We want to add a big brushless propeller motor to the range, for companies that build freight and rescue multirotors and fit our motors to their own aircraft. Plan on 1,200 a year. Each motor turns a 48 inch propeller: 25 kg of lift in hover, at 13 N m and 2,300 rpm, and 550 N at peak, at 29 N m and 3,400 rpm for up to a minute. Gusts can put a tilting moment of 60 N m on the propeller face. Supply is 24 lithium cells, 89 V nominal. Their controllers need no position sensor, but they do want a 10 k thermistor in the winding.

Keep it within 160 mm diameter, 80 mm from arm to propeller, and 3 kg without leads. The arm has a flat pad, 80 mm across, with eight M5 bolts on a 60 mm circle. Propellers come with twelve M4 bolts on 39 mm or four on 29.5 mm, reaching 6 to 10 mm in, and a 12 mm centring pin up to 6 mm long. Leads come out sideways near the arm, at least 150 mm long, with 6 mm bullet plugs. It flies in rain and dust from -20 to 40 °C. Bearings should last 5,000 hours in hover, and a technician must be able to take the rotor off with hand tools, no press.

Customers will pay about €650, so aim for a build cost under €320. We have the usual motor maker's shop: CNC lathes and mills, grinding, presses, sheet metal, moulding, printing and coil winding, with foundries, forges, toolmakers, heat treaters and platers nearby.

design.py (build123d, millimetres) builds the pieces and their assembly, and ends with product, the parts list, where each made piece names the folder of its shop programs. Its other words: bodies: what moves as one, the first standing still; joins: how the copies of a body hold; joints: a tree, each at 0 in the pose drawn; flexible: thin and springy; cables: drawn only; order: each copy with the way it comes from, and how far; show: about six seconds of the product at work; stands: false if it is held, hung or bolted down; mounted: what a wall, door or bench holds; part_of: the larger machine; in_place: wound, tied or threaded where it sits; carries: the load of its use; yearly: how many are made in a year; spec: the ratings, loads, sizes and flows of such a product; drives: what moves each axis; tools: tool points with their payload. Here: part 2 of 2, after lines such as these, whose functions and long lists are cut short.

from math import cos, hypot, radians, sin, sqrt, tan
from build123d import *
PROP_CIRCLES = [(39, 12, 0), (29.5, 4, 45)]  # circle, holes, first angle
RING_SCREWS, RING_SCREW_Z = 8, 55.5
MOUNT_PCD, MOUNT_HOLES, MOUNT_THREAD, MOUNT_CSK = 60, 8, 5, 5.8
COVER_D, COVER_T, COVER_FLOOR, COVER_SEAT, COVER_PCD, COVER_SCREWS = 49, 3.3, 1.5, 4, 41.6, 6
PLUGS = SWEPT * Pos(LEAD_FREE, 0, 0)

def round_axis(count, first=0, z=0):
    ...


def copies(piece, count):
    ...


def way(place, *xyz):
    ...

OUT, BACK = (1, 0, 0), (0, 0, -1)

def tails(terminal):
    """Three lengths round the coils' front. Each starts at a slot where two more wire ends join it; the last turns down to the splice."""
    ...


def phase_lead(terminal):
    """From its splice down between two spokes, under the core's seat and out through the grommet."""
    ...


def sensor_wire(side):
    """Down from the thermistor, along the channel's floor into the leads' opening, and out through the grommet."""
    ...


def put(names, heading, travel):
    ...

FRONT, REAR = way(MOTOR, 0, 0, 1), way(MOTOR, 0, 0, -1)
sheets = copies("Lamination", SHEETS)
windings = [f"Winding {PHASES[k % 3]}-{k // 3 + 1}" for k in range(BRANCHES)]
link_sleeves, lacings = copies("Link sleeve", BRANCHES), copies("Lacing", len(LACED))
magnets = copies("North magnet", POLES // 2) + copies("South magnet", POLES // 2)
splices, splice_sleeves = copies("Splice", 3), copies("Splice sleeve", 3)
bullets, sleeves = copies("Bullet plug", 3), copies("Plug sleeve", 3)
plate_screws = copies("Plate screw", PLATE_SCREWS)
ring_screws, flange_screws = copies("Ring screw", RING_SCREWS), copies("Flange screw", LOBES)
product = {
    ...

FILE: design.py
    # Supply: three phases from the aircraft's controller on 24 lithium cells, 89 V, 58 A rms rated and 132 A peak.
    #   Each runs from its bullet plug through an 8 AWG lead to its splice, and on in six wires: three branches to each other phase.
    #   The splices are the only joints inside. The tails are the branches' own uncut wire, drawn as cables from the coils on
    # Sensor: the thermistor's two wires reach the controller's temperature input, 3.3 V and 0.3 mA, by the sensor plug.
    # There is no brake, encoder or board: the controller senses position, brakes through the phases, and limits current and heat.
    #   The fuse and the disconnect that stops the motor lie in the aircraft's battery line.
    "cables": [*[cable for k in range(3) for cable in (phase_lead(k), *tails(k))], sensor_wire(-1), sensor_wire(1)],
    "order": [
        {"put": ["Stator base-1"]},
        put(["Core key-1"], FRONT, 25),
        {"group": "wound core", "steps": [
            # The sheets are stacked on a mandrel and a key, pressed to length and baked at 200 C.
            {"put": sheets[:1]},
            *[put([sheet], FRONT, 5) for sheet in sheets[1:]],
            {"put": ["Core insulation-1"], "in_place": "poured"},  # sprayed as powder on the hot stack
            *[{"put": [name], "in_place": "wound"} for name in windings],
            {"put": link_sleeves, "in_place": "threaded"},
            put(["Thermistor-1"], REAR, 20),
            {"put": lacings, "in_place": "tied"}]},
        # The splices are crimped, pull-tested and sleeved on the bench, and the laced core is dipped in varnish and cured.
        # They go in with it, leads first, while the plugs are still off.
        put(["@wound core"], FRONT, 55),
        {"group": "splices", "steps": [{"put": splices}, {"put": splice_sleeves, "in_place": "threaded"}]},
        put(["@splices"], FRONT, 40),
        {"put": ["Splice bed-1"], "in_place": "poured"},
        put(["Grommet-1"], REAR, 15),  # threaded on all five wires first
        put(["Lead clamp-1"], REAR, 15),
        put(copies("Clamp screw", 2), REAR, 20),
        put(sleeves, way(PLUGS, *OUT), 15),
        put([*bullets, "Sensor plug-1"], way(PLUGS, *OUT), 15),
        put(["Bearing outer ring-1", "Bearing inner ring-1"], REAR, 22),  # by its outer ring, with retaining compound
        put(["Inner spacer-1"], FRONT, 45),
        put(["Wave washer-1"], FRONT, 18),
        put(["O-ring-1"], FRONT, 10),
        put(["Bearing outer ring-2", "Bearing inner ring-2"], FRONT, 15),
        put(["Hub collar-1"], FRONT, 10),
        # The bell is balanced before it goes on; the dabs of balancing epoxy are left out
        {"group": "bell", "steps": [
            {"put": ["Rotor cap-1"]},
            put(["Flux ring-1"], REAR, 20),
            *[put([name], way(place, 1, 0, 0), 12) for name, place in zip(ring_screws, round_axis(RING_SCREWS))],
            put(magnets, REAR, 35),
            put(["Rear rim-1"], REAR, 10),
            put(["Shaft-1"], FRONT, 72),
            put(flange_screws, FRONT, 15)]},
        # The shaft runs 20 in the front bearing and the spacer before the magnets reach the core.
        # Three M4 x 60 screws in the hub's outer threads hold the bell back against their pull, and then come out.
        put(["@bell"], FRONT, 60),
        put(["End plate-1"], REAR, 12),
        put(plate_screws, REAR, 16),
        put(["Rear cover-1"], REAR, 12),
        put(copies("Cover screw", COVER_SCREWS), REAR, 14),
    ],
    "show": [{"move": {"spin": 180}, "seconds": 1.5}, {"move": {"spin": 1260}, "seconds": 3.5, "steady": True}, {"move": {"spin": 1440}, "seconds": 1.5}],
    "stands": False,
    "mounted": ["Stator base-1"],
    "part_of": "heavy-lift multirotor",
    "spec": {"grams": 2600, "volts": 89, "watts": 10300,
             "mates": [["Stator base-1", f"PCD {MOUNT_PCD}"], ["Rotor cap-1", f"PCD {PROP_CIRCLES[0][0]}"]],
             "loads": [{"joint": "spin", "newton_metres": 29}]},
}
